**Kick-off: enclosed inspection cell with a six-axis arm**

Our moulding customers still gauge left-hand and right-hand trim parts by hand, and the results depend on who is on shift. We will offer a floor-standing, enclosed cell in which a six-axis arm carries a gauging sensor over both parts. One operator loads a pair by hand from the front, starts the check and reads the verdict on a screen. We expect to build 40 a year.

**The parts.** They are mirror-image mouldings, each about 210 mm long, 60 deep and 20 high. The underside curves up by 58 mm from inner to outer end. Each has two locating holes for 6 mm pins, 173 mm apart. Hold every part with at least 100 N down and 100 N forward while it is gauged.

**The arm.** Payload is 3 kg at the tool flange, which follows ISO 9409-1-31.5-4-M5 so that other gauging heads fit. Readings must repeat within 0.1 mm. We service the arm ourselves, so a failed joint must be changeable on site within a shift.

**The site.**
- Floor space 1.35 m wide and 1.85 m deep, doors shut; 2.8 m under the services.
- Mass up to 600 kg. Two people roll it into place, and then it stands level.
- Loading height between 850 and 1,100 mm.
- Supply: 230 V single phase, 2 kW, and air at 5 bar, both from overhead.
- Indoor hall, 10 to 35 °C.

**Safety.** The operator reaches in every cycle without opening a door. Moving parts must stop before a hand gets to them (ISO 13855), and where the fixtures move, no gap may crush an arm (ISO 13854). Maintenance staff must be able to reach the arm, and opening that access must stop the cell.

**Cost.** Aim for a build cost of 40,000 euros, arm included. Processes and suppliers are open.

## Design

**1. What the brief asks in numbers**

Two 210 mm nests side by side, with their clamps, need a fixture plate about 800 wide. A 1,200 x 1,400 frame carries that and leaves room for an operator box in front and a handle behind.

The worst arm case is 3 kg at full stretch. The upper arm spans 294 mm between axes, the elbow-to-wrist part as much again, and the flange lies 110 further. With the wrist's 136 mm side offset rolled into the same plane, that makes about 0.74 m. The payload asks 3 x 9.81 x 0.74 = 22 N m at the shoulder. I take the moving links as 9 kg at 0.35 m, which adds 31. The total is 53 N m.

**2. The arm stands behind the fixtures**

- *Hung from the roof:* the shoulder would sit at 2,165 - 344 = 1,821 mm, about 820 above the highest seat, so the arm would work almost stretched out. It would also hang from posts 1.5 m tall, while the nests ride on the deck.
- *Beside the fixtures:* the waist would be at least 510 from the middle, so the far nest's outer end would lie 815 away. The wrist reaches 589, and flange and sensor add about 150.
- *Behind them, on the deck:* the outer front corner of either nest is about 630 from the waist. Flange and sensor cover 150 of that, so the wrist works inside its 589.

The arm stands at y = 870, over a 45 x 90 bearer. The shoulder's peak of 110 N m over the foot's screws, 113 apart, is about 490 N on each M8.

**3. A short slide brings the nests to the operator**

A turntable for an 800 x 400 plate sweeps an 894 mm circle. A slide needs 480 + 100 = 580 mm of depth, so I use a 100 mm stroke on two size 20 rails.

Risers 47 high lift the shuttle plate clear of the ram beneath it; without them its underside would lie below the ram's axis. The stack puts the fixture plate at 810 and the part seats at 942 to 1,000 mm above the floor.

A 32 mm ram gives 804 mm² x 0.5 MPa = 400 N. At the front end, the harder one, 58 kg at 0.1 m/s plus 400 N over 12 mm brings 5 J to a 20 J shock absorber.

**4. An open front, guarded by distance**

A light curtain stands 20 mm behind the frame's face. Shuttle stopping time is curtain 12, relay 10, lock valve 8, rod lock 35 and braking 10: 75 ms. At 2,000 mm/s that asks for 150 mm, and the extended plate keeps 160. It also keeps 120 to the sill, which is just what an arm needs.

Venting the ram alone would leave the shuttle free to coast, so the rod has a spring-applied 600 N lock. Two palm buttons must be held for shuttle or clamps to move. The two rear doors, for service, each have a coded switch in the stop circuit.

**5. Clamps that keep their grip**

Each nest has three cylinders: a pusher (155 N forward), a presser (155 N down) and a hold-down (185 N down). The hold-down's pad is 42 mm off its rod, so 185 x 0.042 = 8 N m bends the rod; a guided cylinder takes it. Pilot checks keep a shut clamp shut when the curtain trips.

**6. Six joints from three cartridges**

Solid-shaft gearmotors would push the supply outside, where turns of ±175° wind it up. Hollow strain wave reducers at 100:1, with frameless motors, let three loose cores run through the first five joints.

| Axes | Size | Needed | Rated / peak |
|---|---|---|---|
| waist, shoulder | 25 | 53 N m at the shoulder | 67 / 110 |
| elbow | 17 | about 23 N m | 31 / 54 |
| roll, bend, turn | 14 | about 8 N m | 10 / 15 |

The elbow carries 3 kg at 0.44 m plus about 5 kg at 0.2 m. Roll carries 3 kg at 0.175 m plus the wrist. The shoulder's 1.3 N m brake holds 130 N m through the reducer. Each reducer's crossed rollers carry the next link.

A cartridge holds reducer, motor, brake, two encoder rings and driver board. It is tested on the bench and replaced whole, which serves the repair target.

**7. Links without dies**

The links are curved hollow bodies. Six die-casting tools would have to be paid for by 40 sets a year, and milling from solid would cut most of each block away. The cost aim settles it: A356 sand castings round one core, walls 4 mm (upper arm 5), 1.5° draft, seats milled afterwards. Open backs on all but the base give access to screws and plugs, and 2.5 mm printed PA12 covers close them.

**8. A flat deck on a bolted frame**

A welded frame would need a large welding jig, and machining after welding. Sawn 45 mm profile needs neither; small drilling jigs are enough. The 20 mm deck is 6061 bought machined flat and weighs 1.2 x 1.4 x 0.02 x 2,700 = 91 kg. Equally stiff steel, 14 mm thick, would weigh about 185 and use up most of the slack under 600 kg. Both rail seats are milled in one set-up.

Repeatability rests on pins: a round and a diamond pin locate the arm plate, fixture plate, nests and sensor.

**9. Services**

Mains and air enter a trunking on the roof and run down a rear duct to the cabinet under the deck. Switchgear stands on rails behind the locked right door; two filter fans cool the cabinet. A drag chain feeds the shuttle. The sensor's lead runs outside the arm, with a service loop behind the base.

Bought: reducers, motor kits, brakes, bearings, rails, cylinders, valves, curtain, relays, controllers, screens, latches and levelling castors.

**Making**

- Frame: 6063 profile, sawn, tapped and drilled in jigs.
- Panels and doors: 1.5 mm DC01, laser cut, bent, powder coated. Panels are 1 mm lower than their openings and shimmed at the screws.
- Deck, shuttle and fixture plates: 6061, laser cut, then drilled and reamed.
- Nests: acetal, milled. Stands and uprights: 6061, milled.
- Motor cups, rotor shafts and cable tubes: turned.

**Assembly**

1. Build the lower frame on its castors; fit cabinet floor, equipment and cabinet panels. Screw the upper posts to the deck from below, then fit the deck.
2. Build and test six cartridges; build the arm from the base outward.
3. Fit rails, ram, shuttle and fixtures; set the shock absorbers.
4. Pin and bolt the arm to the deck.
5. Add upper rails, upper panels, windows, curtain and doors.
6. Wire, pipe, measure stopping times and teach the paths.

For service, the rear doors open 180° onto the arm. To change a joint, the covers next to it come off and its leads are unplugged; then the next link is unscrewed, and last the joint's own flange. For the waist, the arm first comes off its plate, because the base is open only from below.

**Check against the brief**

- Width about 1,220 mm over the screw heads on fan and operator box; depth 1,640 over box and rear handle; height 2,508 over the signal tower: met.
- Mass about 480 kg: met on the estimate. Rolling by two people: to be tested. Standing level: met, on four levelling castors.
- Loading height 942 to 1,000 mm: met.
- Payload 3 kg: met for holding, at every axis, on the estimated link masses and with the load's centre at the flange. Acceleration is to be tested. Flange: met.
- Clamping 155 N or more at each cylinder: met at 5 bar. The pusher's pad meets only the top 7 mm or so of the moulding's edge, so its grip is to be tested.
- Supply: 1,600 + 250 + 120 + 20 = 1,990 W of ratings, before the 24 V supply's losses, which at more than 10 W take the ratings past 2 kW. The arm controller's power must be capped to stay under it; the real draw is to be tested. Connection from overhead: met, on the roof.
- Repeatability: not shown. From 10 to 35 °C the 155 mm of acetal under the highest seat grows by 155 x 25 x 0.00011 = 0.4 mm. The nests must become aluminium with thin acetal seats, or the sensor must zero on a mark at each end of the nest before each check, as the high end grows 0.16 mm more than the low one; then the 0.1 mm is to be tested.
- Joint change within a shift, and cabinet temperature at 35 °C: to be tested.
- ISO 13854: 120 mm at the sill as drawn, with nothing in hand for tolerances; the front shock absorber must be set so that at least 120 is measured there. Missed behind the shuttle, where about 40 mm is left before the arm's base, and under its plate, where the gap closes at the stops and the stroke shrinks the one between ram nose and rod coupling from 120 to 20 mm; there the curtain, the palm buttons and the rear door switches have to protect people. Fixed covers must keep an arm out of both places; how they clear the moving plate and the drag chain has to be worked out, and they may hinder service.
- ISO 13855: to be tested. Through the beams, catalogue times leave the shuttle only 10 mm, or 5 ms, in hand; reaching over the curtain is not covered. At the rear doors, the arm's emergency stopping time has to be set against its distance from them; if it is too long, they need guard locking.
- Stop on rear access: met for the arm, by a switch on each door. The shuttle and clamps stop only as their air is dumped, about 0.3 s later; that time is to be tested. An undelayed contact of the stop relay must also cut the coil supply of shuttle, rod lock and clamps, as the curtain's relay does.
- Cost: not costed; a priced parts list must be held against the 40,000 euros before release. Profile frame, sand castings, printed covers and three joint sizes serve it.

A 200 mm gap is still open between curtain and header. Behind it works an arm that must be force-limited and kept 230 mm from the beams by its controller; reaching over needs its own risk assessment. A fixed clear panel must close this gap from post to post; the lamp and the sign under the header may have to move for it.

Trade-offs I accept: sand-cast walls make the arm heavy, about 18.5 kg. The front doors have no stay and stop against the posts.

Open points, which the model that follows doesn't have yet. Each holds up its release:

- the panel over the curtain
- the covers under the shuttle plate, at stops and ram nose, and before the arm's base
- the stop relay's contact in the coil supply
- nests, or zeroing marks at both their ends, that allow for the hall's temperature range

design.py (build123d, millimetres) builds the pieces and their assembly, and ends with product, the parts list, where each made piece names the folder of its shop programs. Its other words: bodies: what moves as one, the first standing still; joins: how the copies of a body hold; joints: a tree, each at 0 in the pose drawn; flexible: thin and springy; stops: copies that meet at the end of a range; loops: pins that close a linkage; couples: gears, screws, belts and cables; cables: drawn only; order: each copy with the way it comes from, and how far; show: about six seconds of the product at work; yearly: how many are made in a year; spec: the ratings, loads, sizes and flows of such a product; turn: leaves its place by turning; drives: what moves each axis; tools: tool points with their payload. Part 1 of 6:

FILE: design.py
"""Enclosed inspection cell: profile frame, control cabinet, shuttle with twin fixtures and a six-axis arm."""

import functools
import math
from collections import defaultdict
from contextlib import contextmanager
from types import SimpleNamespace as Sizes

from build123d import *


def grid(dx, dy, x=0, y=0):
    """The corners of a rectangle, or the two ends of a line."""
    return list(dict.fromkeys((x + i * dx / 2, y + j * dy / 2) for i in (-1, 1) for j in (-1, 1)))


def circle(pcd, count, start=0):
    return [(pcd / 2 * math.cos(a), pcd / 2 * math.sin(a)) for a in (math.radians(start + 360 * k / count) for k in range(count))]


# ---- Screws
PITCH = {2.5: 0.45, 3: 0.5, 4: 0.7, 5: 0.8, 6: 1, 8: 1.25, 10: 1.5, 12: 1.75}
CLEAR = {2.5: 2.7, 3: 3.4, 4: 4.5, 5: 5.5, 6: 6.6, 8: 9, 10: 11}
CAP_HEAD = {2.5: 4.5, 3: 5.5, 4: 7, 5: 8.5, 6: 10, 8: 13, 10: 16}
KEY = {2.5: 2, 3: 2.5, 4: 3, 5: 4, 6: 5, 8: 6, 10: 8}
PILOT = 3.3  # for 4.2 sheet metal screws
PIN_FITS = PRESSED, SLIDING = -0.02, 0.02  # reamed holes for m6 pins; a round pin is pressed, a diamond pin is turned into line and bonded
G_EIGHTH = (9.73, 0.907)  # ISO 228 G1/8: outside and pitch
CABLE_HOLE = 36  # takes a grommet or a cable entry

# ---- Arm: links. Each casting has its incoming axis along X, with x = 0 on the seat of the joint before it.
ARM_Y, ARM_PLATE, ARM_PLATE_T, ARM_PLATE_SCREWS, ARM_PLATE_PINS = 870, 220, 10, grid(192, 150), grid(200, 0)
SHOULDER_H, UPPER_L, FORE_L, ELBOW_OFFSET, WRIST_OFFSET, FLANGE_L = 344, 290, 290, 50, 136, 110
UPPER_SPAN = math.hypot(UPPER_L, ELBOW_OFFSET)
WAIST_ANGLE, LEAN = 4, 19
SEAT_1, SEAT_2, SEAT_3, SEAT_4, SEAT_5, SEAT_6 = 194, 85, 67, 115, 66, 72  # each joint's seat, from the base's face or the axis before
DRAFT = math.tan(math.radians(1.5))
WALL, UPPER_WALL, COVER_WALL, RUN_GAP = 4, 5, 2.5, 0.8
FOOT_D, FOOT_T, FOOT_PCD, BASE_D, SOCKET_H, SOCKET_Y = 180, 14, 160, 124, 55, 84
# Rows of a link's skin: the inner and the outer point of a section in the parting plane, and its half width.
TURRET_ROWS = [(10, 62, 10, -62, 62), (22, 62, 24, -62, 62), (38, 62, 55, -72, 64), (52, 62.5, 92, -86, 68), (62, 64, 135, -97, 71),
               (69, 67, 184, -96, 73), (73.5, 71, 216, -68, 74), (76, 76, 226, -15, 74), (77, 81, 225, 40, 73.5), (77, 86, 223, 78, 73), (77, 92, 223, 92, 73)]
UPPER_ROWS = [(10, 73, 10, -73, 73), (22, 73, 24, -73, 73), (38, 74, 52, -77, 74), (54, 78, 98, -84, 73), (65, 87, 146, -68, 69), (70, 99, 169, -20, 63),
              (72, 115, 170, 50, 56), (73, 142, 165, 122, 49), (72, 174, 162, 180, 46), (69, 203, 161, 240, 48), (63, 221, 162, 303, 54),
              (52, 232, 152, 357, 59), (37, 238, 108, 380, 61), (19, 241, 52, 378, 59), (0, 243.3, 6, 360, 54), (-14, 244.3, -13, 346, 50.5), (-25, 244.3, -25, 343, 49.5)]
ELBOW_ROWS = [(122, 48, 122, -48, 48), (110, 48, 108, -48, 48), (92, 51, 80, -50, 48), (72, 59, 45, -50, 47), (54, 68, 8, -44, 45),
              (38, 72, -22, -24, 42), (28, 72, -37, 8, 36), (22, 70, -36, 40, 26)]  # along and above the forearm's axis
ELBOW_R, ELBOW_END, ELBOW_DOME = 50, 50, 34
FOREARM_ROWS = [(7, 48, 7, -48, 48), (19, 48, 19, -48, 48), (48, 45, 48, -45, 45), (85, 42, 92, -39, 41), (111, 43, 138, -34, 40), (125, 48, 178, -32, 40),
                (131.5, 54, 205, -19, 40), (134.3, 60, 214.5, 12, 40), (135, 66, 215, 48, 40), (135, 73, 215, 73, 40)]
WRIST_ROWS = [(7, 40, 7, -40, 40), (16, 40, 22, -40, 40), (23, 40.5, 52, -40, 39.5), (27.5, 42.5, 84, -35, 39), (30.5, 46.5, 103, -14, 38.5),
              (31.7, 53, 108, 18, 38), (32, 64, 108, 52, 38), (32, 79, 108, 79, 38)]
RING_D = {1: 124, 2: 146, 3: 100, 4: 96, 5: 80, 6: 76}
WRIST_RING_H, TIE_X, TIE_R, TIE_ANGLE, TIE_SKEW, TIE_EYE = 22, 70, 42.5, 140, 35, 9  # the tie holds the sensor's lead on the forearm

# Covers: the two ends of the seam in the parting plane, and the screws on the seam's plane.
COVERS = {"Turret": Sizes(link="Turret", a=(112, -92), b=(223, 55), screws=grid(0, 104, -50) + grid(0, 96, 53)),
          "Shoulder": Sizes(link="Upper arm", a=(100, -84), b=(167, 95), screws=grid(0, 96, -53) + grid(0, 74, 50)),
          "Upper elbow": Sizes(link="Upper arm", a=(161, 280), b=(60, 379), screws=grid(76, 74)),
          "Elbow": Sizes(link="Elbow", a=(72, -52), b=(118, 52), screws=[(-33, -33), (-33, 39), (17, -33), (17, 58)]),
          "Forearm": Sizes(link="Forearm", a=(135, -34), b=(215, 40), screws=grid(0, 62, -2)),
          "Wrist": Sizes(link="Wrist", a=(45, -40), b=(108, 35), screws=grid(0, 52, -17))}
LUG_D, POST_BOSS, LUG_H, COVER_SEAT, HEAD_ROOM = 8, 9.5, 11, 2.5, 6.6
COVER_LAND, LIP_LAND = 0.8, 1.2  # a cover's rim, and the elbow's lip under its cover, end square where the seam would leave a feather edge
PORT_D, PORT = 16, Plane(Pos(12, 325, -52) * Rot(200, -16, 0))  # the plugged inspection hole at the top of the upper arm
CAP_D = 6  # the small grey caps on the links: each one's place, and the way it looks
CAPS = {"Turret": [((173, 20, 69.6), (2, 0, 10))], "Elbow": [((82, 40, -31.7), (0, 8, -6))], "Wrist": [((73, 21, 37.3), (2, 0, 10)), ((38, -25, 30.2), (0, -5, 8))],
        "Upper arm": [((121, 133, -48.4), (2, 1, -10)), ((96, 133, -41.8), (-6, 1, -8)), ((112, 305, -56.4), (2, 0, -10)), ((58, 345, -50.1), (-1, 5, -9)), ((3, 296, -53), (-1, -2, -10))]}

# ---- Arm: joint cartridges, in three sizes, along Z from the link's seat toward the output
CUP_FLANGE, SEAL_W, COLLAR_T, BRAKE_EAR, ENCODER_T, BOARD_T = 3, 4, 3, 2, 2.5, 1.6
SPOT_FACE, SEAT_PIN_DEPTH = 1.5, 4  # stock that is faced off behind a link's web; how far the diamond pin that clocks reducer, cup and link enters the link
DIAMOND_HEAD = CUP_FLANGE + SEAT_PIN_DEPTH
CUP_SCREW, TIP_ROOM = 2.5, (3.4, 1.5)  # two screws hold the cup to its reducer; the link's seat is relieved under their tips
WAVE_ROOM, WAVE_T, WAVE_PRESS, FLOAT, TUBE_WALL = 1.5, 0.3, 0.2, 0.5, 2  # the wave washer's room, strip and preload; end play of the tube's bearing
# A tail is what sits behind the motor. amps: the board's current limit, and onward: what it passes on, which its plugs bear with so many pins a pole;
# kit: whose bearings, standoffs and encoder rings it takes; steady: bore, outside and width of the cable tube's bearing; rise: of a lead's bend over its plug.
LARGE = Sizes(name="Large", kit="Large", journal=20, bore=13.5, tube=12, steady=(10, 15, 4), bearing=32, width=7, wave=(26.5, 31.5), brake=56, brake_l=14, pcd=64, m=3, ring=32, board=76, hole=13,
              lead=5, plugs=24, bus=30, plug_h=10, rise=7.5, pins=3, amps=10.5, onward=18, brake_w=8)
MEDIUM = Sizes(**{**vars(LARGE), "name": "Medium", "brake": 45, "pcd": 52, "board": 64, "bus": 24, "pins": 2, "amps": 8.5, "onward": 4.5, "brake_w": 7})
SMALL = Sizes(name="Small", kit="Small", journal=15, bore=11, tube=10, steady=(8, 12, 3.5), bearing=24, width=5, wave=(20, 23.6), brake=38, brake_l=12, pcd=44, m=2.5, ring=26, board=52, hole=9,
              lead=3.5, plugs=19, bus=19, plug_h=9, rise=5.5, pins=1, amps=3, onward=3, brake_w=5)
SUPPLY_D, CORE_D = 6, {2: 2.1, 3: 1.8, 4: 1.5, 5: 1.5, 6: 1.5}  # the cable that reaches the first joint, and the three loose cores that reach each of the others
BUSH_WALL, BUSH_L, BUSH_HEAD = 0.5, 6, 3  # lines each end of a cable tube
BRIDGE_Z, BRIDGE_T, BRIDGE_W, BRIDGE_FLOOR = 4.5, 2.5, 4, 1.5  # the lead bridge spans the board's parts
GRIP_HOLE, GRIP_EYE, GRIP_OUT = 7, 10, 8  # its two eyes; the upright one stands so far outside the plugs
PLUGS, LEAD_ANGLE, NOTCH = {"bus in": 208, "bus out": 152, "motor": 338, "brake": 268}, 60, 9  # degrees round the board, and round the cup
# rated: the reducer's; peak: the motor at the board's current limit, through the reducer at 70 %, or the reducer's own limit.
# way: the hole in the link's web; pin: the dowel in the reducer's output, across and long. It is set with retaining compound, as a press would bear on the crossed rollers.
DRIVE = {
    25: Sizes(od=115, ft=9, pcd=102, n=12, m=4, body=90, depth=27.5, outz=21, length=55.5, bore=29, shaft=35, outd=76, opcd=57, om=4, ind=42, ipcd=35.5, im=3,
              cup=95, stator=85, stack=13, wind=5.5, gap=63, rotor=51, rim=2.2, web=10, way=40, pin=(5, 16), seat=16, bolt=20, out_bolt=16, in_bolt=20, tail=LARGE, series="standard", rated=67, peak=110),
    17: Sizes(od=84, ft=7, pcd=74, n=12, m=3, body=64, depth=28.5, outz=20, length=56.5, bore=19, shaft=24, outd=54, opcd=40, om=3, ind=33, ipcd=27, im=2.5,
              cup=68, stator=60, stack=10, wind=4.5, gap=43, rotor=33, rim=1.8, web=7, way=28, pin=(4, 12), seat=13, bolt=16, out_bolt=12, in_bolt=16, tail=MEDIUM, series="high-torque", rated=31, peak=54),
    14: Sizes(od=70, ft=7, pcd=64, n=8, m=3, body=54, depth=26, outz=19, length=52.5, bore=14, shaft=18, outd=45, opcd=34, om=3, ind=27, ipcd=21.5, im=2.5,
              cup=58, stator=50, stack=8, wind=4, gap=35, rotor=26, rim=1.6, web=5, way=24, pin=(3, 12), seat=13, bolt=16, out_bolt=10, in_bolt=14, tail=SMALL, series="high-torque", rated=10, peak=15)}
SIZE_OF, RATIO = {1: 25, 2: 25, 3: 17, 4: 14, 5: 14, 6: 14}, 100
for j in DRIVE.values():
    j.z_out, j.z_mouth = CUP_FLANGE + j.outz, CUP_FLANGE + j.ft + j.m + RUN_GAP
    j.z_in = j.z_out + 1 - j.length
    j.z_stack = j.z_in - 2
    j.z_rotor = j.z_stack - j.stack
    j.z_wall = j.z_rotor - j.wind - 1
    j.z_back = j.z_wall - j.tail.width - WAVE_ROOM
    j.z_ring = j.z_back - j.tail.brake_l - RUN_GAP - ENCODER_T
    j.z_tube = j.z_ring - RUN_GAP - ENCODER_T
    j.lead_r = max((j.tail.brake + j.tail.lead + 0.4) / 2, j.gap / 2 + 3.5)
    j.z_board = j.z_back - j.tail.brake_l - 8
    j.spot, j.z_pin = j.opcd + CAP_HEAD[j.om] + 1, j.z_out + j.web - 1 - j.pin[1]
    j.seat_pin, j.out_pin = circle(j.pcd, 1, 180 / j.n), circle(j.opcd, 1, 180 / j.n)  # midway between two screws, so that each goes on one way only
    j.cup_screws, j.seat_pin_l = circle(j.pcd, 2, 180 / j.n + 90), 4 * j.m

# ---- Tool: flange to ISO 9409-1-31.5-4-M5, adapter, bracket and sensor
HUB_D, HUB_T, FLANGE_D, FLANGE_T, FLANGE_PCD, TOOL_PILOT, TOOL_RECESS, TOOL_PCD = 69, 6, 64, 4, 52, 40, 20, 31.5
ADAPTER_D, ADAPTER_T, BRACKET_L, BRACKET_W, BRACKET_T, SENSOR_L, SENSOR_H = 52, 12, 170, 50, 6, 80, 42
SENSOR_SCREWS = grid(50, 30, BRACKET_L - SENSOR_L / 2)
SENSOR_PINS, FLANGE_PIN_ANGLE, SPIGOT_H, ADAPTER_PIN_DEPTH = grid(50, 0, BRACKET_L - SENSOR_L / 2), 67.5, 4, 5
FLANGE_PIN = circle(FLANGE_PCD, 1, FLANGE_PIN_ANGLE)

# ---- Frame of 45 mm profiles with 10 mm slots. The front face is y = 0.
P, SLOT, LIP, CORE, ACCESS, POST_THREAD = 45, 10, 4.5, 8.5, 7.5, 17.5
WIDTH, HEIGHT = 1200, 2210
DEPTH = 1400
LEG_Z, FOOT_PLATE, FOOT_PLATE_T, DECK_Z, DECK_T, MAT_T = 115, 170, 12, 705, 20, 2
HEADER_Z, WAIST_RAIL_Z, REAR_RAIL_Z = 1790, 1435, 1722  # undersides
HALF, INNER, UNDER_DECK = WIDTH / 2, WIDTH / 2 - P, DECK_Z - DECK_T
LEG_L, POST_L, SIDE_L, FRONT_L, CROSS_L = UNDER_DECK - LEG_Z, HEIGHT - DECK_Z, DEPTH - 4 * P, WIDTH - 4 * P, WIDTH - 2 * P
MULLION_L, CABINET_H = HEIGHT - HEADER_Z - 2 * P, LEG_L - 3 * P
BEARER_Y = (370, ARM_Y)  # over the backplate, and under the arm
DECK_HOLES = [(0, 1100), (490, 1325), (-475, 1325), (-400, 826), (60, 600), (480, 100), (-480, 100)]  # cable ways
FLOOR_HOLE = (470, 130)
# A split cable entry shuts each of these holes. Its lanes 1 to 6 lie round lane 0, and 7 to 12, for thin leads, between them
LANES, DECK_ENTRIES = [(0, 0)] + circle(22, 6) + circle(27, 6, 30), ["Arm", "Right duct", "Left duct", "Chain", "Ram", "Sill", "Sill"]
ENTRY_LEADS = {"Arm": {0: 10, 1: 4, 2: 7, 3: 4}, "Right duct": {0: 8, 1: 6, 2: 5, 3: 4, 4: 6, 5: 6, 6: 5, 8: 3, 9: 3}, "Left duct": {0: 5, 1: 5, 3: 6, 5: 6}, "Chain": {0: 6, 1: 6, 4: 6},
               "Ram": {1: 4, 3: 6, 5: 6, 6: 6, 8: 3, 10: 3}, "Sill": {0: 5, 5: 4}, "Floor": {1: 5, 2: 4, 3: 8, 5: 8}}  # lane: diameter
CORE_Y = (P / 2, 1.5 * P, DEPTH - 1.5 * P, DEPTH - P / 2)
POST_CORES, LEG_CORES = ([(side * x, y) for side in (-1, 1) for y in CORE_Y] for x in (HALF - P / 2, HALF - 1.5 * P))
BEARER_SCREWS = [p for y in BEARER_Y for p in grid(500, 0, 0, y)]

# ---- Sheet metal
T, PANEL_D, PANEL_INSET = 1.5, 34, 2
PANEL_GAP, SHIM = 1, 20  # a panel is so much lower than its opening; shims fill the gap at the screws
PANELS = {"Header": (CROSS_L / 2 - P / 2 - 2, MULLION_L, 380), "Side": (SIDE_L - 2, WAIST_RAIL_Z - DECK_Z - P, 780),
          "Rear top": (CROSS_L - 2, HEIGHT - REAR_RAIL_Z - 2 * P, 700), "Roof": (DEPTH - 2 * P - 2, CROSS_L, 900), "Cabinet side": (SIDE_L - 2, CABINET_H, 780),
          "Cabinet rear": (FRONT_L - 2, CABINET_H, 700), "Floor": (SIDE_L - 2, CROSS_L, 900), "Backplate": (460, CABINET_H, 380)}  # width, height of the opening, screw spacing
PANE_W, PANE_H, PANE_T, PANE_LAP = 740, 490, 4, 25
PANE_SCREWS = grid(PANE_W - 28, PANE_H - 28) + grid(PANE_W - 22, 0) + grid(0, PANE_H - 22)
STIFFENER, STIFFENER_L, STIFFENER_GAP = 16, 540, 450
FLOOR_STIFFENER, FLOOR_STIFFENER_L, FLOOR_STIFFENER_Y = 25, 1000, (280, 570)  # under the computer and the arm controller
REAR_DOOR, REAR_DOOR_X, REAR_DOOR_Z = (550, 960), 277, (DECK_Z + P + REAR_RAIL_Z) / 2
BOLT_CASE, BOLT_AT, BOLT_D, BOLT_THROW, BOLT_SCREWS = (32, 60, 8), (60, 1674), 8, 12, grid(23, 0)
REAR_HINGE, REAR_HINGE_GAP, REAR_HINGE_SCREWS, REAR_SWING = (36, 60, 6), 720, 30, 180  # a leaf's width, height and thickness
REAR_LATCH_X, SWITCH_X, SWITCH_SCREWS, ACTUATOR, ACTUATOR_Z, ACTUATOR_SCREWS = -32, 150, grid(52, 0), (36, 26, 22), 775, grid(22, 0)
FAN_CUT, FAN_SCREWS = 125, grid(138, 138)
DOOR_W, DOOR_H, DOOR_D, PIVOT, PIVOT_X, DOOR_OPEN, DOOR_SWING = 504, 421, 20, 11, 495, {-1: 18, 1: 22}, 110.7  # the doors give up 12 mm of height to their hinge plates
RECESS = {-1: (300, 285, 115, 252), 1: (152, 152, 55, 208)}  # width, height, depth, middle from the hinged edge
LATCH_U, LATCH_Y, LATCH_SCREW, LATCH_LOCK, HANDLE_ANGLE, HINGE_PLATE_T = 468, 14, -26, -44, 30, 6
KEEPER_W, KEEPER_T, CAM_T, TONGUE = 40, 6, 5, (80, 20, 18)
KEEPER_SCREWS, LATCH_GRIP, REAR_GRIP = [(0, LEG_Z + P / 2), (0, UNDER_DECK - 1.5 * P)], P + KEEPER_T + 1.5, DOOR_D + 0.5
DOOR_CLIP_U, DOOR_EARTH, FLOOR_CLIP, FLOOR_EARTH, FRAME_EARTH_X, BOX_CLIPS = 48, (40, -170), (380, 200), (-340, 740), -330, [(-140, 0), (-95, 0)]
SIDE_EARTH, REAR_EARTH, ROOF_EARTH, ROOF_CLIPS, LID_EARTHS = (1000, 240), (300, 240), (400, 1200), [(470, 330), (470, 1130)], [(-12, 0), (-12, 56)]
CLIP_BORES, CLIP_Z, LUG_L, STUD_FLANGE, WASHER_T, EARTH_WASHER_T = (13.5, 22.5), 6, 20, 1, 1.2, 3
GUARD_W, GUARD_H, GUARD_T, GUARD_Z, GUARD_PITCH = 90, 840, 2, 784, 300
SILL_D, SILL_H, SILL_SCREWS = 60, 30, 940
CURTAIN, CURTAIN_L, CURTAIN_CAP, CURTAIN_LUGS, CURTAIN_Y = 30, 760, 24, 600, 20
CURTAIN_Z = DECK_Z + P + SILL_H + 2 + CURTAIN_CAP + CURTAIN_L / 2  # its beams run on through the caps, down to the sill
BOX_W, BOX_H, BOX_BASE, BOX_TOP, BOX_TILT, BOX_X = 330, 265, 45, 200, 22.5, 446
BOX_FACE = BOX_H / math.cos(math.radians(BOX_TILT))
BOX_SCREWS = [(x - BOX_X, z - HEADER_Z - BOX_H / 2) for x, z in ((380, HEADER_Z + P / 2), (500, HEADER_Z + P / 2), (HALF - P / 2, 2015))]
BOX_HINGES, BOX_HINGE_W, BOX_KNUCKLE, BOX_CATCH, HOOD_SWING = (-64, 73), 22, 4.5, (18, 40, 12, 24), 109.8  # catch: depth, height, thickness, screw spacing
TOUCH_AT, TOUCH, TOUCH_CUT, USB_AT = (-24, 30), (212, 155), (192, 138), (111, 54)  # seen from inside the hood; 7 inch panel
CONTROLS = [(76 - 46.5 * k, -96) for k in range(5)]  # 22 mm holes to IEC 60947-5-1
SIGN_W, SIGN_H, SIGN_X, SIGN_Y, LAMP_L, LAMP_X = 312, 180, -118, -4, 680, 15
TRUNK, TRUNK_H, TRUNK_AT, TRUNK_FOOT = (60, 150), 215, (537, 175), (100, 210, 4)
DUCT, DUCT_L, DUCT_Z, DUCT_X, DUCT_LIP, MONITOR_DUCT, MONITOR_DUCT_SCREWS = 60, 1454, DECK_Z + 10, (490, -475), 3, (42, 25, 172), (30, 140)
MONITOR, MONITOR_AT, MONITOR_TILT, MONITOR_YAW, MOUNT_Z = (520, 305), (-232, -121, 1908), 5.5, -4.5, 1950
MONITOR_PLANE, VESA = Plane(Pos(*MONITOR_AT) * Rot(0, 0, MONITOR_YAW) * Rot(90 + MONITOR_TILT, 0, 0)), grid(100, 100, 0, 42)  # VESA 100
ARM_BAR, ARM_BAR_AT, ARM_TIE_X = (16, 28), (-26, 31), 78  # the monitor arm's twin bars, and the tie that holds the leads behind the upper one
STATION, STATION_X, HOLDER_X, HOLDER = (68, 68, 48), (-484, 447, 520), 315, (170, 72, 70)
HINGE_SCREWS, MOUNT_SCREWS, MONITOR_BACK, STATION_Z, STATION_SCREW = [(28, 0), (56, 0)], 140, 42, 739, -11.5
HOLDER_Z, HOLDER_SOCKETS, HOLDER_SCREWS = 743, grid(100, 0, 0, -40), grid(34, 0, 0, -15.5)
TOUCH_BACK, TOUCH_SCREWS = 36, grid(120, 120)
BOX_HOLE, PORT_AT, PORT_SCREWS = (0, 10), (70, 104), grid(68, 0, 70, 104)
HEADER_HOLE = (INNER / 2 + P / 4 - BOX_X - BOX_HOLE[0], HEADER_Z + BOX_H / 2 + BOX_HOLE[1] - (HEIGHT + HEADER_Z) / 2)
TRUNK_HOLE_X, TRUNK_SCREWS, TOWER, TOWER_Z, TIER_H = 528, grid(0, 130, HALF - P / 2 - TRUNK_AT[0]), (-8, -20), 142, 52
AIR_X, AIR_Y, AIR_Z, AIR_PORTS, AIR_SCREWS = (-105, -38, 29, 96), 58, 62, 268, grid(134, 0, -4.5, 112)
ROOF_HOLES, AIR_HOLE, AIR_HOLES = grid(0, 2 * TRUNK_HOLE_X, TRUNK_AT[1] - DEPTH / 2), 14, grid(AIR_PORTS, 0, 0, 105)
TOWER_HOLE, TOWER_HOLE_Z, LID_T, INLET_SCREWS = 25, 45, 5, 32
INLETS = {"Mains inlet": Sizes(d=20, y=-35), "Air inlet": Sizes(d=12, y=35)}

# ---- Cabinet equipment
UNITS = {"Computer": Sizes(size=(260, 380, 360), at=(-90, 390)), "Arm controller": Sizes(size=(130, 320, 300), at=(-350, 470))}
for u in UNITS.values():
    u.screws = grid(u.size[0] + 20, u.size[1] - 60, *u.at)
BACKPLATE_X, DIN_L, DIN_H, DIN_Z, DIN_PITCH = 300, 440, 7.5, (125, -25, -145), 135
DIN_SCREWS = grid(DIN_PITCH, 0) + grid(3 * DIN_PITCH, 0)
WIRE_WAYS, WIRE_RISER = (200, 44, -96, -192), 246  # over, between and under the rails; beside the backplate
DIN_DEVICES = {"Breaker": (36, 82, 70), "Contactor": (45, 78, 86), "Power supply": (40, 125, 113), "Circuit protector": (18, 90, 80), "Safety relay": (45, 100, 114), "Logic controller": (150, 90, 75),
               "Network switch": (45, 100, 85), "Terminal row": (360, 56, 42), "Sensor amplifier": (45, 90, 75), "Shuttle valve": (90, 70, 60)}  # width, height, depth
DIN_LAYOUT = {"breaker": ("Breaker", 180, 0), "first contactor": ("Contactor", 130, 0), "second contactor": ("Contactor", 80, 0), "supply": ("Power supply", 20, 0),
              "protector": ("Circuit protector", -20, 0), "stop relay": ("Safety relay", -60, 0), "curtain relay": ("Safety relay", -110, 0), "two-hand relay": ("Safety relay", -160, 0),
              "valves": ("Shuttle valve", -140, 1), "logic": ("Logic controller", -5, 1), "switch": ("Network switch", 105, 1), "amplifier": ("Sensor amplifier", 160, 1),
              "terminals": ("Terminal row", 0, 2)}  # piece, place along the rail, rail
ISLAND_PORTS = grid(44, 0)  # on the shuttle valve's front

# ---- Shuttle and fixtures. x is given for the right-hand fixture, z from the fixture plate's top.
# Deck, shuttle plate and fixture plate are cut from plate that is bought machined flat
RAIL_X, RAIL_Y, RAIL_L, RAIL_PITCH, CARRIAGE_H, CARRIAGE_Y, CARRIAGE_HOLES, RISER_H = 400, 440, 680, 60, 30, (370, 700), (32, 36), 47
RAIL_W, RAIL_SEAT, SEAT_R, CARRIAGE_SINK = 20, (24, RAIL_L + 10, 2), 4, 7  # both seats are milled in one set-up, and each rail lies against its outer wall
SHUTTLE, SHUTTLE_Y, PLATE_T = (1060, 480), 520, 15
STROKE = 100  # leaves 160 to the light curtain (ISO 13855: 2000 mm/s x 0.075 s asks for 150) and 120 to the sill (ISO 13854)
RAIL_Z = DECK_Z - RAIL_SEAT[2]
SHUTTLE_Z = RAIL_Z + CARRIAGE_H + RISER_H + PLATE_T
RAM_Z, RAM_NOSE_Y, RAM_LUG_Y, RAM_BLOCK = DECK_Z + 36, 430, 325, (70, 20)
RAM_STROKE, RAM_NOSE, RAM_LOCK, RAM_CAP, RAM_R, PISTON = 125, 30, 50, 25, 19, 15  # bore 32: nose M30 x 1.5, rod M10 x 1.25, ports G1/8
COUPLING_L, COUPLING_STUD, ROD_THREAD, FINE = 50, 30, 22, 1.25
LOCK_VALVE = (20, 38, 64)  # width, the coil's middle, height
RAM_BACK, ROD_SHOULDER = -RAM_LOCK - RAM_STROKE - 3 * RAM_CAP, RAM_NOSE_Y - RAM_LUG_Y - COUPLING_L - 7  # along the rod, from the nose's shoulder
RAM_HOME, RAM_PORTS = RAM_BACK + RAM_CAP + 5 + (RAM_STROKE - STROKE) / 2, (-RAM_LOCK - 12, RAM_BACK + 12)  # the piston's back stays clear of both caps
DAMPER_D, DAMPER_L, DAMPER_OUT = 14, 70, 30
# At each end of the stroke: the striker, and the way to its shock absorber. With the shuttle in, one stands free behind the plate and one before it.
STRIKERS = {0: (160, 745, 1), STROKE: (250, RAM_LUG_Y, -1)}
DAMPERS = {end: (x, y + way * RAM_BLOCK[1] / 2 - end, way) for end, (x, y, way) in STRIKERS.items()}  # their noses
STOP_BLOCKS = [(x, y + way * DAMPER_OUT) for x, y, way in DAMPERS.values()]
FIXTURE, FIXTURE_Y, GUIDE = (800, 400), 490, (24, 20)
FIXTURE_Z, FIXTURE_SCREWS, FIXTURE_PINS = SHUTTLE_Z + PLATE_T, grid(740, 250, 0, FIXTURE_Y + 20), grid(700, 0, 0, 560)
FRONT_Y, NEST_X0, NEST_X1, NEST_D, NEST_BASE, NEST_LOW, NEST_MID, NEST_HIGH, LEDGE = 320, 92, 305, 80, 35, 138, 158, 196, 6
NEST_GAP = 0.5  # at each end of a nest and its base, for the coats and the acetal's growth
NEST_ENDS = NEST_X0 + NEST_GAP, NEST_X1 - NEST_GAP
POST_D, FOOT_L, FOOT_H = 40, 22, 12
UPRIGHT = {"Inner": Sizes(x=57, w=70, h=76, top=140, tab=101), "Outer": Sizes(x=330, w=50, h=100, top=205, tab=132)}
TAB_T, LINK_TAB, LINK_PITCH, SQUARE_TAB, SQUARE_PITCH, SQUARE_X = 4, (62, 20), 40, (42, 34), (20, 16), (153, 270)
CYLINDER_STROKE, CYLINDER_PORT, GROOVE_Y, FLOW_L = 25, 9, 10, 16
COMPACT = Sizes(name="Clamp", w=36, length=62, bore=20, rod=10, flats=9, guide=12, holes=grid(22, 22), screw=70, pull=115, push=155)  # ISO 21287; the rod is ordered 8 longer than its WH of 6
HOLD_DOWN = Sizes(name="Hold-down", w=40, length=82, bore=25, rod=12, flats=10, guide=32, holes=grid(26, 26), screw=90, pull=185, push=245)  # its long guide takes the arm's 8 N m
PAD_L, CLAMP_PAD_L, CLAMP_PAD_Y, ROD_KEY = 12, 23, 42, 2  # on a moulding 20 high and 60 deep, each pad lands 3 to 7 mm before its stroke ends
PAD_BORE, PAD_FLOOR = 8.1, 5  # a steel sleeve in the bore takes the screw's load off the acetal
PRESSER_AT, PRESSER_STAND, PRESSER_Z = (243, 380), (290, 460), 238
PUSHER_X, PUSHER_Y, PUSHER_Z = 212, 428, 180
CLAMP_AT, CLAMP_Z, CLAMP_POST, CLAMP_PLATE = (143, 422), 88, 36, (62, 54)
SENSOR_AT, SENSOR_Z, VALVES_AT = (47, 370), 200, (-210, 630)
MANIFOLD, MANIFOLD_EAR, MANIFOLD_ROWS, MANIFOLD_NOSE, MANIFOLD_FEEDS = (208, 60, 36), 24, (14, 27), 10, [(y, 24) for y in (-18, 0, 18)]
VALVE_X, INPUT_X = [18 * k - 93 for k in range(6)], [11 * k + 20 for k in range(8)]  # one valve for each cylinder
ARM_T, CLAMP_REACH, ROD_END, END_GRIP, DATUM_Z, RAM_PITCH, GUIDE_SCREWS = 12, 82, 14, 20, 192, 50, 180
GUIDE_X = FIXTURE[0] / 2 + GUIDE[0] / 2 + 0.5
RAIL_SCREWS = [(side * RAIL_X, RAIL_Y + k * RAIL_PITCH) for side in (-1, 1) for k in range(-5, 6)]
CARRIAGE_SCREWS = [p for side in (-1, 1) for y in CARRIAGE_Y for p in grid(*CARRIAGE_HOLES, side * RAIL_X, y)]
RAM_SCREWS = [p for at in [(0, RAM_NOSE_Y)] + STOP_BLOCKS for p in grid(RAM_PITCH, 0, *at)]
LUG_SCREWS, VALVE_SCREWS = grid(RAM_PITCH, 0, 0, RAM_LUG_Y), grid(MANIFOLD[0] + 2 * MANIFOLD_EAR - 14, 0, *VALVES_AT)
STRIKER_SCREWS = [p for x, y, _ in STRIKERS.values() for p in grid(RAM_PITCH, 0, x, y)]
CHAIN_FIXED, CHAIN_MOVING, CHAIN_LOOP, CHAIN_R, CHAIN_PITCH, CHAIN_W, CHAIN_T = (-RAIL_X, 795), (-RAIL_X, 742), 950, 98, 27, 48, 24
CHAIN_SCREWS = 20
CHAIN_TOP, CHAIN_UP = SHUTTLE_Z - DECK_Z - MAT_T, CHAIN_T / 2 + 1  # above the mat
CHAIN = [(CHAIN_LOOP - k * CHAIN_PITCH, CHAIN_UP) for k in (3, 2, 1)]
CHAIN += [(CHAIN_LOOP + CHAIN_R * math.sin(math.radians(a)), CHAIN_UP + CHAIN_R * (1 - math.cos(math.radians(a)))) for a in range(0, 209, 16)]
CHAIN += [tuple(a + (b - a) * k / 6 for a, b in zip(CHAIN[-1], (CHAIN_MOVING[1] + 30, CHAIN_TOP + CHAIN_UP))) for k in range(1, 7)]
CHAIN_KNEE = 10
NEST_SCREWS, NEST_PINS, PIN_Z = grid(150, 0, (NEST_X0 + NEST_X1) / 2, FRONT_Y + 50), [(112, 375), (285, 375)], (122, 168)
NEST_PIN_HOLE = 5.95  # for a knurled 6 mm pin in acetal
NEST_DOWELS = grid(180, 0, (NEST_X0 + NEST_X1) / 2, FRONT_Y + 30)  # a round and a diamond pin, from the base down into the plate and up into the nest
FOOT_SCREWS, END_SCREWS = grid(26, 0, 0, FRONT_Y - FOOT_L / 2 - 2), grid(24, 0, 0, FRONT_Y + 29)
UPRIGHT_SCREWS = [(u.x, FRONT_Y + POST_D / 2) for u in UPRIGHT.values()]
STAND_SCREWS = grid(18, 0, *PRESSER_STAND) + grid(22, 0, PUSHER_X, PUSHER_Y) + grid(18, 0, *CLAMP_AT) + [SENSOR_AT]
LINK_TABS = [(NEST_X0, UPRIGHT["Inner"].tab), (NEST_X1, UPRIGHT["Outer"].tab)]
TOP_SCREWS = grid(50, 0, 0, -8)  # on the inner end block, from its middle
TAB_SCREWS = [p for at in LINK_TABS for p in grid(LINK_PITCH, 0, *at)] + [p for x in SQUARE_X for p in grid(*SQUARE_PITCH, x, NEST_BASE)]

MUSHROOM, LENS = [(0, 14), (11, 14), (11, 20), (20, 22), (20, 31, 4), (0, 34)], [(0, 0), (30, 0), (30, TIER_H - 7), (0, TIER_H - 7)]


# ======== Helpers ========
LOW, HIGH = (Align.CENTER, Align.CENTER, Align.MIN), (Align.CENTER, Align.CENTER, Align.MAX)


def face(axis, at):
    """The plane that looks along "+X", "-Y" and so on. Its two coordinates are the piece's other two, in their order."""
    k, sign = "XYZ".index(axis[1]), int(axis[0] + "1")
    u, v = (i for i in range(3) if i != k)
    unit = lambda i, size=1: Vector(*(size * (j == i) for j in range(3)))
    return lambda a, b: Plane(unit(k, at) + unit(u, a) + unit(v, b), unit(u), unit(k, sign)).location


def spots(on, points):
    return [on.location * Pos(*p) if isinstance(on, Plane) else on(*p) for p in points]


def block(x0, x1, y0, y1, z0, z1, r=0, about=Axis.Z, mode=Mode.ADD):
    box = Solid.make_box(abs(x1 - x0), abs(y1 - y0), abs(z1 - z0), Plane((min(x0, x1), min(y0, y1), min(z0, z1))))
    add(box.fillet(r, box.edges().filter_by(about) if about else box.edges()) if r else box, mode=mode)


def pegs(on, points, d, height):
    with Locations(*spots(on, points)):
        Cylinder(d / 2, height, align=LOW)


def drill(on, points, d, depth):
    with Locations(*spots(on, points)):
        Cylinder(d / 2, depth, align=HIGH, mode=Mode.SUBTRACT)


def tap(on, points, m, depth):
    """Blind threads, with the core hole two pitches deeper."""
    drill(on, points, m - PITCH[m], depth + 2 * PITCH[m])
    drill(on, points, m, depth)


def sink(on, points, m, depth):
    """Through holes for ISO 10642 heads."""
    drill(on, points, CLEAR[m], depth)
    with Locations(*spots(on, points)):
        Cone(CLEAR[m] / 2, 1.12 * m + 0.02, 1.12 * m + 0.02 - CLEAR[m] / 2, align=HIGH, mode=Mode.SUBTRACT)


def outline(points, on=Plane.XY):
    """A flat face through the points; a third number rounds that corner."""
    shape = Face(Wire.make_polygon([p[:2] for p in points]))
    for x, y, r in (p for p in points if len(p) > 2):
        shape = shape.fillet_2d(r, [min(shape.vertices(), key=lambda v: math.hypot(v.X - x, v.Y - y))])
    return on * shape


def turned(points, on=Plane.XY, mode=Mode.ADD):
    """Revolves an outline of (radius, z) about the plane's normal."""
    revolve(outline(points, Plane(on.origin, on.x_dir, -on.y_dir)), Axis(on.origin, on.z_dir), mode=mode)


def beyond(plane, size=900):
    return Solid.make_box(size, size, size, plane.shift_origin(plane.from_local_coords((-size / 2, -size / 2))))


def evenly(rows, count):
    """Rows at even steps, on curves that pass through the given ones and never overshoot them."""
    steps = [math.dist(a[:2], b[:2]) + math.dist(a[2:4], b[2:4]) for a, b in zip(rows, rows[1:])]
    rates = [[(v - u) / h for u, v in zip(a, b)] for a, b, h in zip(rows, rows[1:], steps)]
    slopes = [rates[0], *([2 * p * q / (p + q) if p * q > 0 else 0 for p, q in zip(a, b)] for a, b in zip(rates, rates[1:])), rates[-1]]
    out = []
    for i in range(count):
        s, k = i * sum(steps) / (count - 1), 0
        while k < len(steps) - 1 and s > steps[k]:
            s, k = s - steps[k], k + 1
        t, h = s / steps[k], steps[k]
        out.append([(1 + 2 * t) * (1 - t) ** 2 * a + t * (1 - t) ** 2 * h * p + t * t * (3 - 2 * t) * b + t * t * (t - 1) * h * q
                    for a, b, p, q in zip(rows[k], rows[k + 1], slopes[k], slopes[k + 1])])
    return out


def swell(rows, wall=0, at=Plane.XY):
    """A smooth bent body, lofted through ellipses that fan round the bend; with a wall, the room inside it."""
    rows, wires = evenly(rows, 2 * len(rows)), []
    for k, row in enumerate(rows):
        before, after = rows[max(k - 1, 0)], rows[min(k + 1, len(rows) - 1)]
        inner, outer = Vector(*row[:2]), Vector(*row[2:4])
        across, ends = (outer - inner).normalized(), []
        for i, point, sign in ((0, inner, 1), (2, outer, -1)):
            normal = Vector(before[i + 1] - after[i + 1], after[i] - before[i]).normalized()
            ends.append(point + normal * math.copysign(wall, sign * normal.dot(across)))
        middle, half = (ends[0] + ends[1]) / 2, (ends[0] - ends[1]) / 2
        points, sides = [middle + half * u + Vector(0, 0, (row[4] - wall) * v) for u, v in circle(2, 16)], []
        for side, way in ((points[:9], 1), ([*points[8:], points[0]], -1)):  # both halves lean in from the parting
            rise, lean = Vector(0, 0, way * (row[4] - wall) * math.pi / 8), half * way * DRAFT * math.pi / 8
            sides.append(Edge.make_spline(side, [rise - lean, -rise - lean], parameters=list(range(9)), scale=False))
        wires.append(at * Wire(sides))
    return Solid.make_loft(wires)


# ======== Arm: castings and covers ========
INLET = Plane((0, 0, 0), (0, 1, 0), (1, 0, 0))
ELBOW_PARTING = Plane((SEAT_3, 0, ELBOW_OFFSET), (0, 1, 0), (-1, 0, 0))
SEAT = {1: Plane((SEAT_1, 0, 0), (0, 0, 1), (1, 0, 0)), 2: Plane((SHOULDER_H - SEAT_1, SEAT_2, 0), (1, 0, 0), (0, 1, 0)),
        3: Plane((SEAT_3 - SEAT_2, UPPER_SPAN, 0), (0, 1, 0), (-1, 0, 0)), 4: Plane((SEAT_3, SEAT_4, ELBOW_OFFSET), (-1, 0, 0), (0, 1, 0)),
        5: Plane((FORE_L - SEAT_4, SEAT_5, 0), (1, 0, 0), (0, 1, 0)), 6: Plane((WRIST_OFFSET - SEAT_5, SEAT_6, 0), (1, 0, 0), (0, 1, 0))}
LINKS = ["Base", "Turret", "Upper arm", "Elbow", "Forearm", "Wrist"]  # link k is turned by joint k and holds joint k + 1
ROWS = {"Turret": TURRET_ROWS, "Upper arm": UPPER_ROWS, "Forearm": FOREARM_ROWS, "Wrist": WRIST_ROWS}
TIE = Pos(TIE_X, 0, 0) * Rot(TIE_ANGLE, 0, 0) * Pos(0, 0, TIE_R) * Rot(0, 0, -90 - TIE_SKEW)
SOCKET_FACE = Plane((SOCKET_H, SOCKET_Y, 0), (1, 0, 0), (0, 1, 0))


def drive(k):
    return DRIVE[SIZE_OF[k]]


def seam(cover):
    a, b = Vector(*cover.a), Vector(*cover.b)
    return Plane((a + b) / 2, b - a, (b - a).cross(Vector(0, 0, 1)))


def disc(on, d, z0, z1):
    return Solid.make_cylinder(d / 2, z1 - z0, on.offset(z0))


@functools.cache
def link_skin(link, wall=0):
    """The link's outer body, a little longer than its mouths; with a wall, the room inside."""
    if link in ROWS:
        return swell(ROWS[link], wall)
    with BuildPart() as skin:
        if link == "Elbow":
            r = ELBOW_R - wall
            turned([(0, 7), (r, 7), (r + 1.6, SEAT_3), (r + 0.3, SEAT_3 + ELBOW_END - wall, ELBOW_DOME - wall), (0, SEAT_3 + ELBOW_END - wall)], INLET)
            add(swell(ELBOW_ROWS, wall, ELBOW_PARTING))
        else:
            r, top = BASE_D / 2 - wall, SEAT_1 + 7
            foot = [(r + 10, -7)] if wall else [(FOOT_D / 2, -7), (FOOT_D / 2, FOOT_T - 1, 3), (r + 9, FOOT_T + 1, 4)]
            turned([(0, -7), *foot, (r, 130, 400), (r, top), (0, top)], INLET)
            if not wall:
                add(Solid.make_cone(26, 23, 35, SOCKET_FACE.offset(-30)))
    return skin.part.solid()


def lugs(cover, d, z0, z1, screws=None):
    """Bosses or notches for a cover's screws, each run out to the wall."""
    with BuildSketch(seam(cover).offset(z0)) as plan:
        for u, v in screws or cover.screws:
            with Locations((u, v + math.copysign(10, v))):
                SlotCenterToCenter(20, d, rotation=90)
    return [Solid.extrude(f, seam(cover).z_dir * (z1 - z0)) for f in plan.sketch.faces()]


def squared(shape, on, land):
    """What lies beyond the plane, with the last stretch before it carried on square."""
    kept = shape & beyond(on.offset(land))
    return kept.fuse(*(Solid.extrude(f, on.z_dir * -land) for f in kept.faces().filter_by(GeomType.PLANE) if abs((f.center() - on.origin).dot(on.z_dir) - land) < 1e-4)).solid()


def covers_of(link):
    return [c for c in COVERS.values() if c.link == link]


def coved_flange(on, d, inside, outside):
    r, cove = d / 2 - WALL, inside + math.copysign(3, inside - outside)
    with BuildPart() as flange:
        turned([(0, outside), (r + 20, outside), (r + 20, cove), (r + 0.6, cove), (r - 1, inside, 3), (0, inside)], on)
    return flange.part


@functools.cache
def link_room(link):
    """What the core leaves hollow between the two flanges"""
    k = LINKS.index(link)
    flanges = [coved_flange(SEAT[k + 1], RING_D[k + 1], -drive(k + 1).seat, 30)]
    if k:
        flanges.append(coved_flange(INLET, RING_D[k], drive(k).z_out + drive(k).web + SPOT_FACE, -10))
    room = link_skin(link, UPPER_WALL if link == "Upper arm" else WALL).cut(*flanges, *(lug for c in covers_of(link) for lug in lugs(c, LUG_D, -LUG_H, 4)))
    return squared(room, -seam(COVERS[link]), LIP_LAND) if link == "Elbow" else room


def output_seat(j, way):
    """Seal bore, pilot and cable way of what a reducer's output carries."""
    turned([(0, 0), (j.body / 2 + 4.5, 0), (j.body / 2 + 4.5, j.z_mouth), (j.body / 2 + 4, j.z_mouth + 0.5), (j.body / 2 + 4, j.z_mouth + SEAL_W), (j.body / 2 + 1, j.z_mouth + SEAL_W),
            (j.body / 2 + 1, j.z_out - 2.4), (j.outd / 2 + 0.51, j.z_out - 2.4), (j.outd / 2 + 0.01, j.z_out - 1.9), (j.outd / 2 + 0.01, j.z_out), (way / 2, j.z_out),
            (way / 2, j.z_out + j.web + 2), (0, j.z_out + j.web + 2)], INLET, Mode.SUBTRACT)
    drill(INLET.offset(j.z_out + j.web + 2), j.out_pin, j.pin[0] + SLIDING, j.web + 2)


def ports_of(link):
    """The plugged holes in a link's wall: the plane of each on the skin, and its diameter."""
    return [(PORT, PORT_D)] * (link == "Upper arm") + [(Plane(place, z_dir=way), CAP_D) for place, way in CAPS.get(link, [])]


def make_link(link):
    k = LINKS.index(link)
    held, seat = drive(k + 1), SEAT[k + 1]
    with BuildPart() as casting:
        add(link_skin(link))
        add(link_room(link), mode=Mode.SUBTRACT)
        add(disc(seat, RING_D[k + 1] + 30, 0, 30), mode=Mode.SUBTRACT)
        turned([(0, 0), (held.cup / 2 + 0.41, 0), (held.cup / 2 + 0.01, -0.4), (held.cup / 2 + 0.01, -held.seat - 1), (0, -held.seat - 1)], seat, Mode.SUBTRACT)
        tap(seat, circle(held.pcd, held.n), held.m, held.bolt - held.ft)
        drill(seat, held.seat_pin, held.m + SLIDING, SEAT_PIN_DEPTH + 1.5)
        drill(seat, held.cup_screws, *TIP_ROOM)
        for cover in covers_of(link):
            add(beyond(seam(cover)), mode=Mode.SUBTRACT)
            tap(seam(cover), cover.screws, 3, 7)
        if k:
            j = drive(k)
            add(disc(INLET, RING_D[k] + 30, -10, j.z_mouth), mode=Mode.SUBTRACT)
            output_seat(j, j.way)
            add(disc(INLET.offset(j.z_out + j.web), j.spot, 0, SPOT_FACE + 1), mode=Mode.SUBTRACT)  # the screws' heads bear on a machined face
            drill(INLET.offset(j.z_out + j.web), circle(j.opcd, j.n), CLEAR[j.om], j.web)
        else:
            add(disc(INLET, FOOT_D + 30, -10, 0), mode=Mode.SUBTRACT)
            drill(INLET.offset(FOOT_T + 4), circle(FOOT_PCD, 4, 45), 15, 6)
            drill(INLET.offset(FOOT_T), circle(FOOT_PCD, 4, 45), CLEAR[8], FOOT_T)
            drill(INLET.offset(FOOT_T + 4), circle(FOOT_PCD, 2, 90), 6 + SLIDING, FOOT_T + 4)
            add(disc(SOCKET_FACE, 60, 0, 10), mode=Mode.SUBTRACT)
            drill(SOCKET_FACE, [(0, 0)], 22, 28)
            tap(SOCKET_FACE, grid(24, 24), 3, 7)
        for port, d in ports_of(link):
            drill(port.offset(2), [(0, 0)], d, UPPER_WALL + 5)
    return casting.part


def make_cover(name):
    cover = COVERS[name]
    with BuildPart() as shell:
        add(link_skin(cover.link))
        add(link_skin(cover.link, COVER_WALL).cut(*lugs(cover, POST_BOSS, -2, 70)), mode=Mode.SUBTRACT)
        add(squared(shell.part, seam(cover), COVER_LAND), mode=Mode.REPLACE)
        steep = cover.screws[::2] if name == "Elbow" else cover.screws  # on a steep flank a head's pocket is open to the outside
        add(lugs(cover, HEAD_ROOM, COVER_SEAT, 80, steep), mode=Mode.SUBTRACT)
        if flat := [p for p in cover.screws if p not in steep]:
            drill(seam(cover).offset(80), flat, HEAD_ROOM, 80 - COVER_SEAT)
        drill(seam(cover).offset(COVER_SEAT), cover.screws, CLEAR[3], COVER_SEAT)
    return shell.part


def make_trim_ring(k):
    j, r = drive(k), RING_D[k] / 2
    height = WRIST_RING_H if k == 6 else j.z_mouth - RUN_GAP
    with BuildPart() as ring:
        turned([(j.od / 2 + 0.2, 0.5), (j.od / 2 + 0.7, 0), (r, 0, 0.8), (r, height, 0.8), (j.od / 2 + 0.2, height)])
    return ring.part

# ======== Arm: joint cartridges ========
def make_motor_cup(size):
    """The rear bearing's outer ring floats in a through bore, so that the reducer alone sets the shaft's place."""
    j = DRIVE[size]
    r, bearing, room = j.cup / 2 - 0.01, j.tail.bearing / 2 + 0.012, j.stator / 2 - j.rim
    with BuildPart() as cup:
        turned([(j.od / 2, CUP_FLANGE), (j.od / 2, 0), (r, 0), (r, j.z_back + 1), (r - 1, j.z_back), (bearing + 0.4, j.z_back), (bearing, j.z_back + 0.4),
                (bearing, j.z_wall - 0.4), (bearing + 0.4, j.z_wall), (room, j.z_wall), (room, j.z_rotor), (j.stator / 2 + 0.025, j.z_rotor), (j.stator / 2 + 0.025, CUP_FLANGE - j.depth - 2),
                (j.body / 2 + 0.01, CUP_FLANGE - j.depth - 1), (j.body / 2 + 0.01, CUP_FLANGE - 0.4), (j.body / 2 + 0.41, CUP_FLANGE)])
        drill(Plane.XY.offset(CUP_FLANGE), circle(j.pcd, j.n), CLEAR[j.m], CUP_FLANGE)
        drill(Plane.XY.offset(CUP_FLANGE), j.seat_pin, j.m + SLIDING, CUP_FLANGE)
        drill(Plane.XY.offset(CUP_FLANGE), j.cup_screws, CUP_SCREW, CUP_FLANGE)
        drill(Plane.XY.offset(j.z_wall), circle(j.tail.pcd, 3), j.tail.m, j.z_wall - j.z_back)
        drill(Plane.XY.offset(j.z_wall), circle(2 * j.lead_r, 1, LEAD_ANGLE), j.tail.lead, j.z_wall - j.z_back)
    return cup.part


def make_rotor_shaft(size):
    j = DRIVE[size]
    r, shoulder, nose = j.tail.journal / 2, max(j.ind, j.rotor) / 2 + 2, j.z_wall - j.tail.width
    seat, floor = j.tail.steady[1] / 2 + 0.008, j.z_ring + j.tail.steady[2] + FLOAT
    with BuildPart() as shaft:
        turned([(j.tail.bore / 2, j.z_in), (j.ind / 2 + 0.01, j.z_in), (j.ind / 2 + 0.01, j.z_in + 2.2), (j.ind / 2 + 0.31, j.z_in + 2.5), (shoulder, j.z_in + 2.5), (shoulder, j.z_stack),
                (j.rotor / 2 - 0.015, j.z_stack), (j.rotor / 2 - 0.015, j.z_rotor + 0.3), (j.rotor / 2 - 0.315, j.z_rotor), (r + 0.8, j.z_rotor), (r + 0.8, j.z_wall), (r + 0.003, j.z_wall),
                (r + 0.003, nose), (r - 0.03, nose - 0.5), (r - 0.03, j.z_ring + 0.3), (r - 0.33, j.z_ring),
                (seat + 0.3, j.z_ring), (seat, j.z_ring + 0.3), (seat, floor), (j.tail.bore / 2, floor)])
        drill(Plane.XY.offset(j.z_in), circle(j.ipcd, 4, 45), CLEAR[j.im], j.z_in - j.z_rotor)
        block(r - 0.6, r, -r, r, j.z_ring, j.z_back - 1, mode=Mode.SUBTRACT)  # flat for the brake's hub
    return shaft.part


def make_cable_tube(size):
    """Turned down at both ends: for the collar, and for the bearing and the encoder ring beside it."""
    j = DRIVE[size]
    r, journal, shoulder, neck = j.tail.tube / 2, j.tail.steady[0] / 2 + 0.003, j.z_ring + j.tail.steady[2], j.z_out - COLLAR_T
    with BuildPart() as tube:
        turned([(r - TUBE_WALL, j.z_tube), (journal - 0.3, j.z_tube), (journal, j.z_tube + 0.3), (journal, shoulder), (r, shoulder), (r, neck), (journal, neck), (journal, j.z_out - 0.3),
                (journal - 0.3, j.z_out), (r - TUBE_WALL, j.z_out)])
    return tube.part


def make_tube_bush(tail):
    """Its head lies on the tube's end, z = 0, and its mouth is rounded."""
    r = tail.tube / 2 - TUBE_WALL
    with BuildPart() as bush:
        turned([(r - BUSH_WALL, -BUSH_L), (r - 0.2, -BUSH_L), (r, 0.6 - BUSH_L), (r, 0), (r + 1, 0), (r + 1, BUSH_HEAD), (r - BUSH_WALL, BUSH_HEAD, 1.2)])
    return bush.part


def lead_eyes(tail):
    """On a lead bridge: the eye over the cable tube, and the upright one before the plug that the lead from the last joint goes to."""
    return Plane.XY.offset(BRIDGE_Z), Plane((-tail.bus - GRIP_OUT, 0, tail.plug_h + tail.rise), (0, 1, 0), (1, 0, 0))


def make_lead_bridge(tail):
    """Stands on two of the board's screws. Its grips end the cores' twist before the plugs, and hold them on the joint's axis."""
    feet, eyes = circle(tail.pcd, 3)[1:], lead_eyes(tail)
    x, _, z = eyes[1].origin
    with BuildPart() as bridge:
        with BuildSketch(eyes[0]):
            for end in feet:
                SlotCenterPoint(Vector(end) / 2, end, BRIDGE_W)
        extrude(amount=BRIDGE_T)
        pegs(Plane.XY, feet, CAP_HEAD[tail.m] + 3, BRIDGE_Z + BRIDGE_T)
        turned([(tail.pcd / 2, BRIDGE_FLOOR), (tail.pcd, BRIDGE_FLOOR), (tail.pcd, z), (tail.pcd / 2, z)], mode=Mode.SUBTRACT)  # the feet are open to the outside
        block(x, 0, -BRIDGE_W / 2, BRIDGE_W / 2, BRIDGE_Z, BRIDGE_Z + BRIDGE_T)
        block(x, x + BRIDGE_T, -BRIDGE_W, BRIDGE_W, BRIDGE_Z, z)
        for eye in eyes:
            pegs(eye, [(0, 0)], GRIP_EYE, BRIDGE_T)
            drill(eye.offset(BRIDGE_T), [(0, 0)], GRIP_HOLE, BRIDGE_T)
        block(x, x + BRIDGE_T, -1.2, 1.2, z, z + GRIP_EYE, mode=Mode.SUBTRACT)  # the cores drop in one by one, with their plug on
        drill(Plane.XY.offset(BRIDGE_Z + BRIDGE_T), feet, CAP_HEAD[tail.m] + 0.6, BRIDGE_Z + BRIDGE_T - BRIDGE_FLOOR)
        drill(Plane.XY.offset(BRIDGE_FLOOR), feet, CLEAR[tail.m], BRIDGE_FLOOR)
    return bridge.part


def make_lead_grip(d):
    """Split grommet that squeezes three cores; its groove takes an eye that lies on z = 0."""
    r, bore = GRIP_HOLE / 2, round(1.05 * d, 1)
    with BuildPart() as grip:
        turned([(bore, -1, 0.5), (r + 1, -1), (r + 1, 0), (r, 0), (r, BRIDGE_T), (r + 1, BRIDGE_T), (r + 1, BRIDGE_T + 1), (bore, BRIDGE_T + 1, 0.5)])
    return grip.part


def make_wave_washer(tail):
    """Three waves, on the brake's face; it reaches a little into the bearing's outer ring, which it presses."""
    rise = WAVE_ROOM + WAVE_PRESS - WAVE_T
    rim = lambda d: Edge.make_spline([(x, y, rise * math.sin(math.pi * k / 12) ** 2) for k, (x, y) in enumerate(circle(d, 36))], periodic=True, parameters=list(range(37)))
    with BuildPart() as washer:
        add(Solid.extrude(Face.make_surface_from_curves(*map(rim, tail.wave)), (0, 0, WAVE_T)))
    return washer.part


def make_tube_collar(size):
    j = DRIVE[size]
    r, bore = j.shaft / 2 + 2.48, j.tail.steady[0] / 2 + 0.02
    with BuildPart() as collar:
        turned([(bore, 0), (r - 0.3, 0), (r, 0.3), (r, COLLAR_T), (bore + 0.3, COLLAR_T), (bore, COLLAR_T - 0.3)])
    return collar.part


def make_driver_board(tail):
    with BuildPart() as board:
        Cylinder(tail.board / 2, BOARD_T, align=LOW)
        Hole(tail.hole / 2)
        drill(Plane.XY.offset(BOARD_T), circle(tail.pcd, 3), tail.m + 0.2, BOARD_T)
        with BuildSketch():  # notch for the motor's and the brake's leads
            with PolarLocations(tail.brake / 2 + 10, 1, -4 - LEAD_ANGLE):
                RectangleRounded(20, NOTCH, 2)
        extrude(amount=BOARD_T, mode=Mode.SUBTRACT)
    return board.part


def make_reducer_housing(size):
    j = DRIVE[size]
    r, low, top = j.body / 2, CUP_FLANGE - j.depth, j.z_out - 3
    with BuildPart() as case:
        turned([(j.shaft / 2 + 0.45, low), (r - 0.8, low), (r, low + 0.8), (r, CUP_FLANGE), (j.od / 2, CUP_FLANGE), (j.od / 2, CUP_FLANGE + j.ft), (r, CUP_FLANGE + j.ft), (r, top - 0.2),
                (r - 0.2, top), (j.outd / 2 + 0.45, top), (j.outd / 2 + 0.45, 5), (j.shaft / 2 + 0.45, 5)])
        drill(Plane.XY.offset(CUP_FLANGE + j.ft), circle(j.pcd, j.n), CLEAR[j.m], j.ft)
        drill(Plane.XY.offset(CUP_FLANGE + j.ft), j.seat_pin, j.m + SLIDING, j.ft)
        drill(Plane.XY.offset(CUP_FLANGE + j.ft), j.cup_screws, CLEAR[CUP_SCREW], j.ft)
    return case.part


def make_reducer_output(size):
    j = DRIVE[size]
    with BuildPart() as output:
        turned([(j.shaft / 2 + 0.45, 5.3), (j.outd / 2, 5.3), (j.outd / 2, j.z_out - 0.5), (j.outd / 2 - 0.5, j.z_out), (j.shaft / 2 + 2.5, j.z_out),
                (j.shaft / 2 + 2.5, j.z_out - COLLAR_T), (j.shaft / 2 + 0.45, j.z_out - COLLAR_T)])
        drill(Plane.XY.offset(j.z_out), circle(j.opcd, j.n), j.om, 8)
        drill(Plane.XY.offset(j.z_out), j.out_pin, j.pin[0] + SLIDING, j.z_out - j.z_pin)
    return output.part


def make_reducer_input(size):
    j = DRIVE[size]
    step, top = CUP_FLANGE - j.depth - 0.4, j.z_out - COLLAR_T - 0.5
    with BuildPart() as shaft:
        turned([(j.bore / 2, j.z_in), (j.ind / 2, j.z_in), (j.ind / 2, step), (j.shaft / 2, step), (j.shaft / 2, top), (j.bore / 2, top)])
        drill(Plane.XY.offset(j.z_in + 5.6), circle(j.ipcd, 4, 45), j.im, 5.6)
    return shaft.part


def make_ring(bore, d, height):
    """Rotor, encoder ring, bearing ring, seal, washer or grommet body."""
    with BuildPart() as ring:
        Cylinder(d / 2, height, align=LOW)
        Hole(bore / 2)
    return ring.part


def make_stator(size):
    j = DRIVE[size]
    inner, outer = j.gap / 2 + 1.5, j.stator / 2 - j.rim - 1
    with BuildPart() as stator:
        turned([(j.gap / 2, 0), (inner, 0), (inner, -j.wind, 1), (outer, -j.wind, 1), (outer, 0), (j.stator / 2, 0), (j.stator / 2, j.stack), (outer, j.stack),
                (outer, j.stack + j.wind, 1), (inner, j.stack + j.wind, 1), (inner, j.stack), (j.gap / 2, j.stack)])
    return stator.part


def make_brake_body(tail):
    with BuildPart() as body:
        Cylinder(tail.brake / 2, tail.brake_l, align=HIGH)
        with BuildSketch():
            with PolarLocations(tail.pcd / 2 - 2, 3):
                SlotCenterToCenter(4, 2 * tail.m + 2)
        extrude(amount=-BRAKE_EAR)
        drill(Plane.XY, circle(tail.pcd, 3), CLEAR[tail.m], BRAKE_EAR)
        Hole(tail.journal / 2 + 2.3)
        drill(Plane.XY.offset(-1.8), [(0, 0)], tail.brake - 5, 2.4)
    return body.part


def make_brake_disc(tail):
    r = tail.journal / 2
    with BuildPart() as hub:
        turned([(r, -1.2), (r + 2, -1.2), (r + 2, -2), (tail.brake / 2 - 3, -2), (tail.brake / 2 - 3, -4), (r + 2, -4), (r + 2, -8), (r, -8)])
        block(r - 0.57, r + 0.5, -4, 4, -8, -1.2)
    return hub.part


def make_encoder_reader():
    with BuildPart() as reader:
        Box(4, 8, 7, align=HIGH)
    return reader.part


def make_standoff(tail):
    length = tail.brake_l + 8 - BRAKE_EAR
    with BuildPart() as standoff:
        with BuildSketch():
            RegularPolygon(tail.m / 2 + 1, 6, major_radius=False, rotation=30)
        extrude(amount=length)
        Cylinder(tail.m / 2, 7, align=HIGH)
        drill(Plane.XY.offset(length), [(0, 0)], tail.m, 7)
    return standoff.part


def make_cable_bush(size):
    j = DRIVE[size]
    r = j.way / 2
    with BuildPart() as bush:
        turned([(r - 1, 0), (r, 0), (r, j.web), (r + 2, j.web), (r + 2, j.web + 1), (r - 1, j.web + 1, 0.8)])
    return bush.part


def make_plug(d):
    with BuildPart() as plug:
        turned([(0, -4), (d / 2 - 0.05, -4), (d / 2 - 0.05, 0.8, 1), (0, 0.8)])
    return plug.part
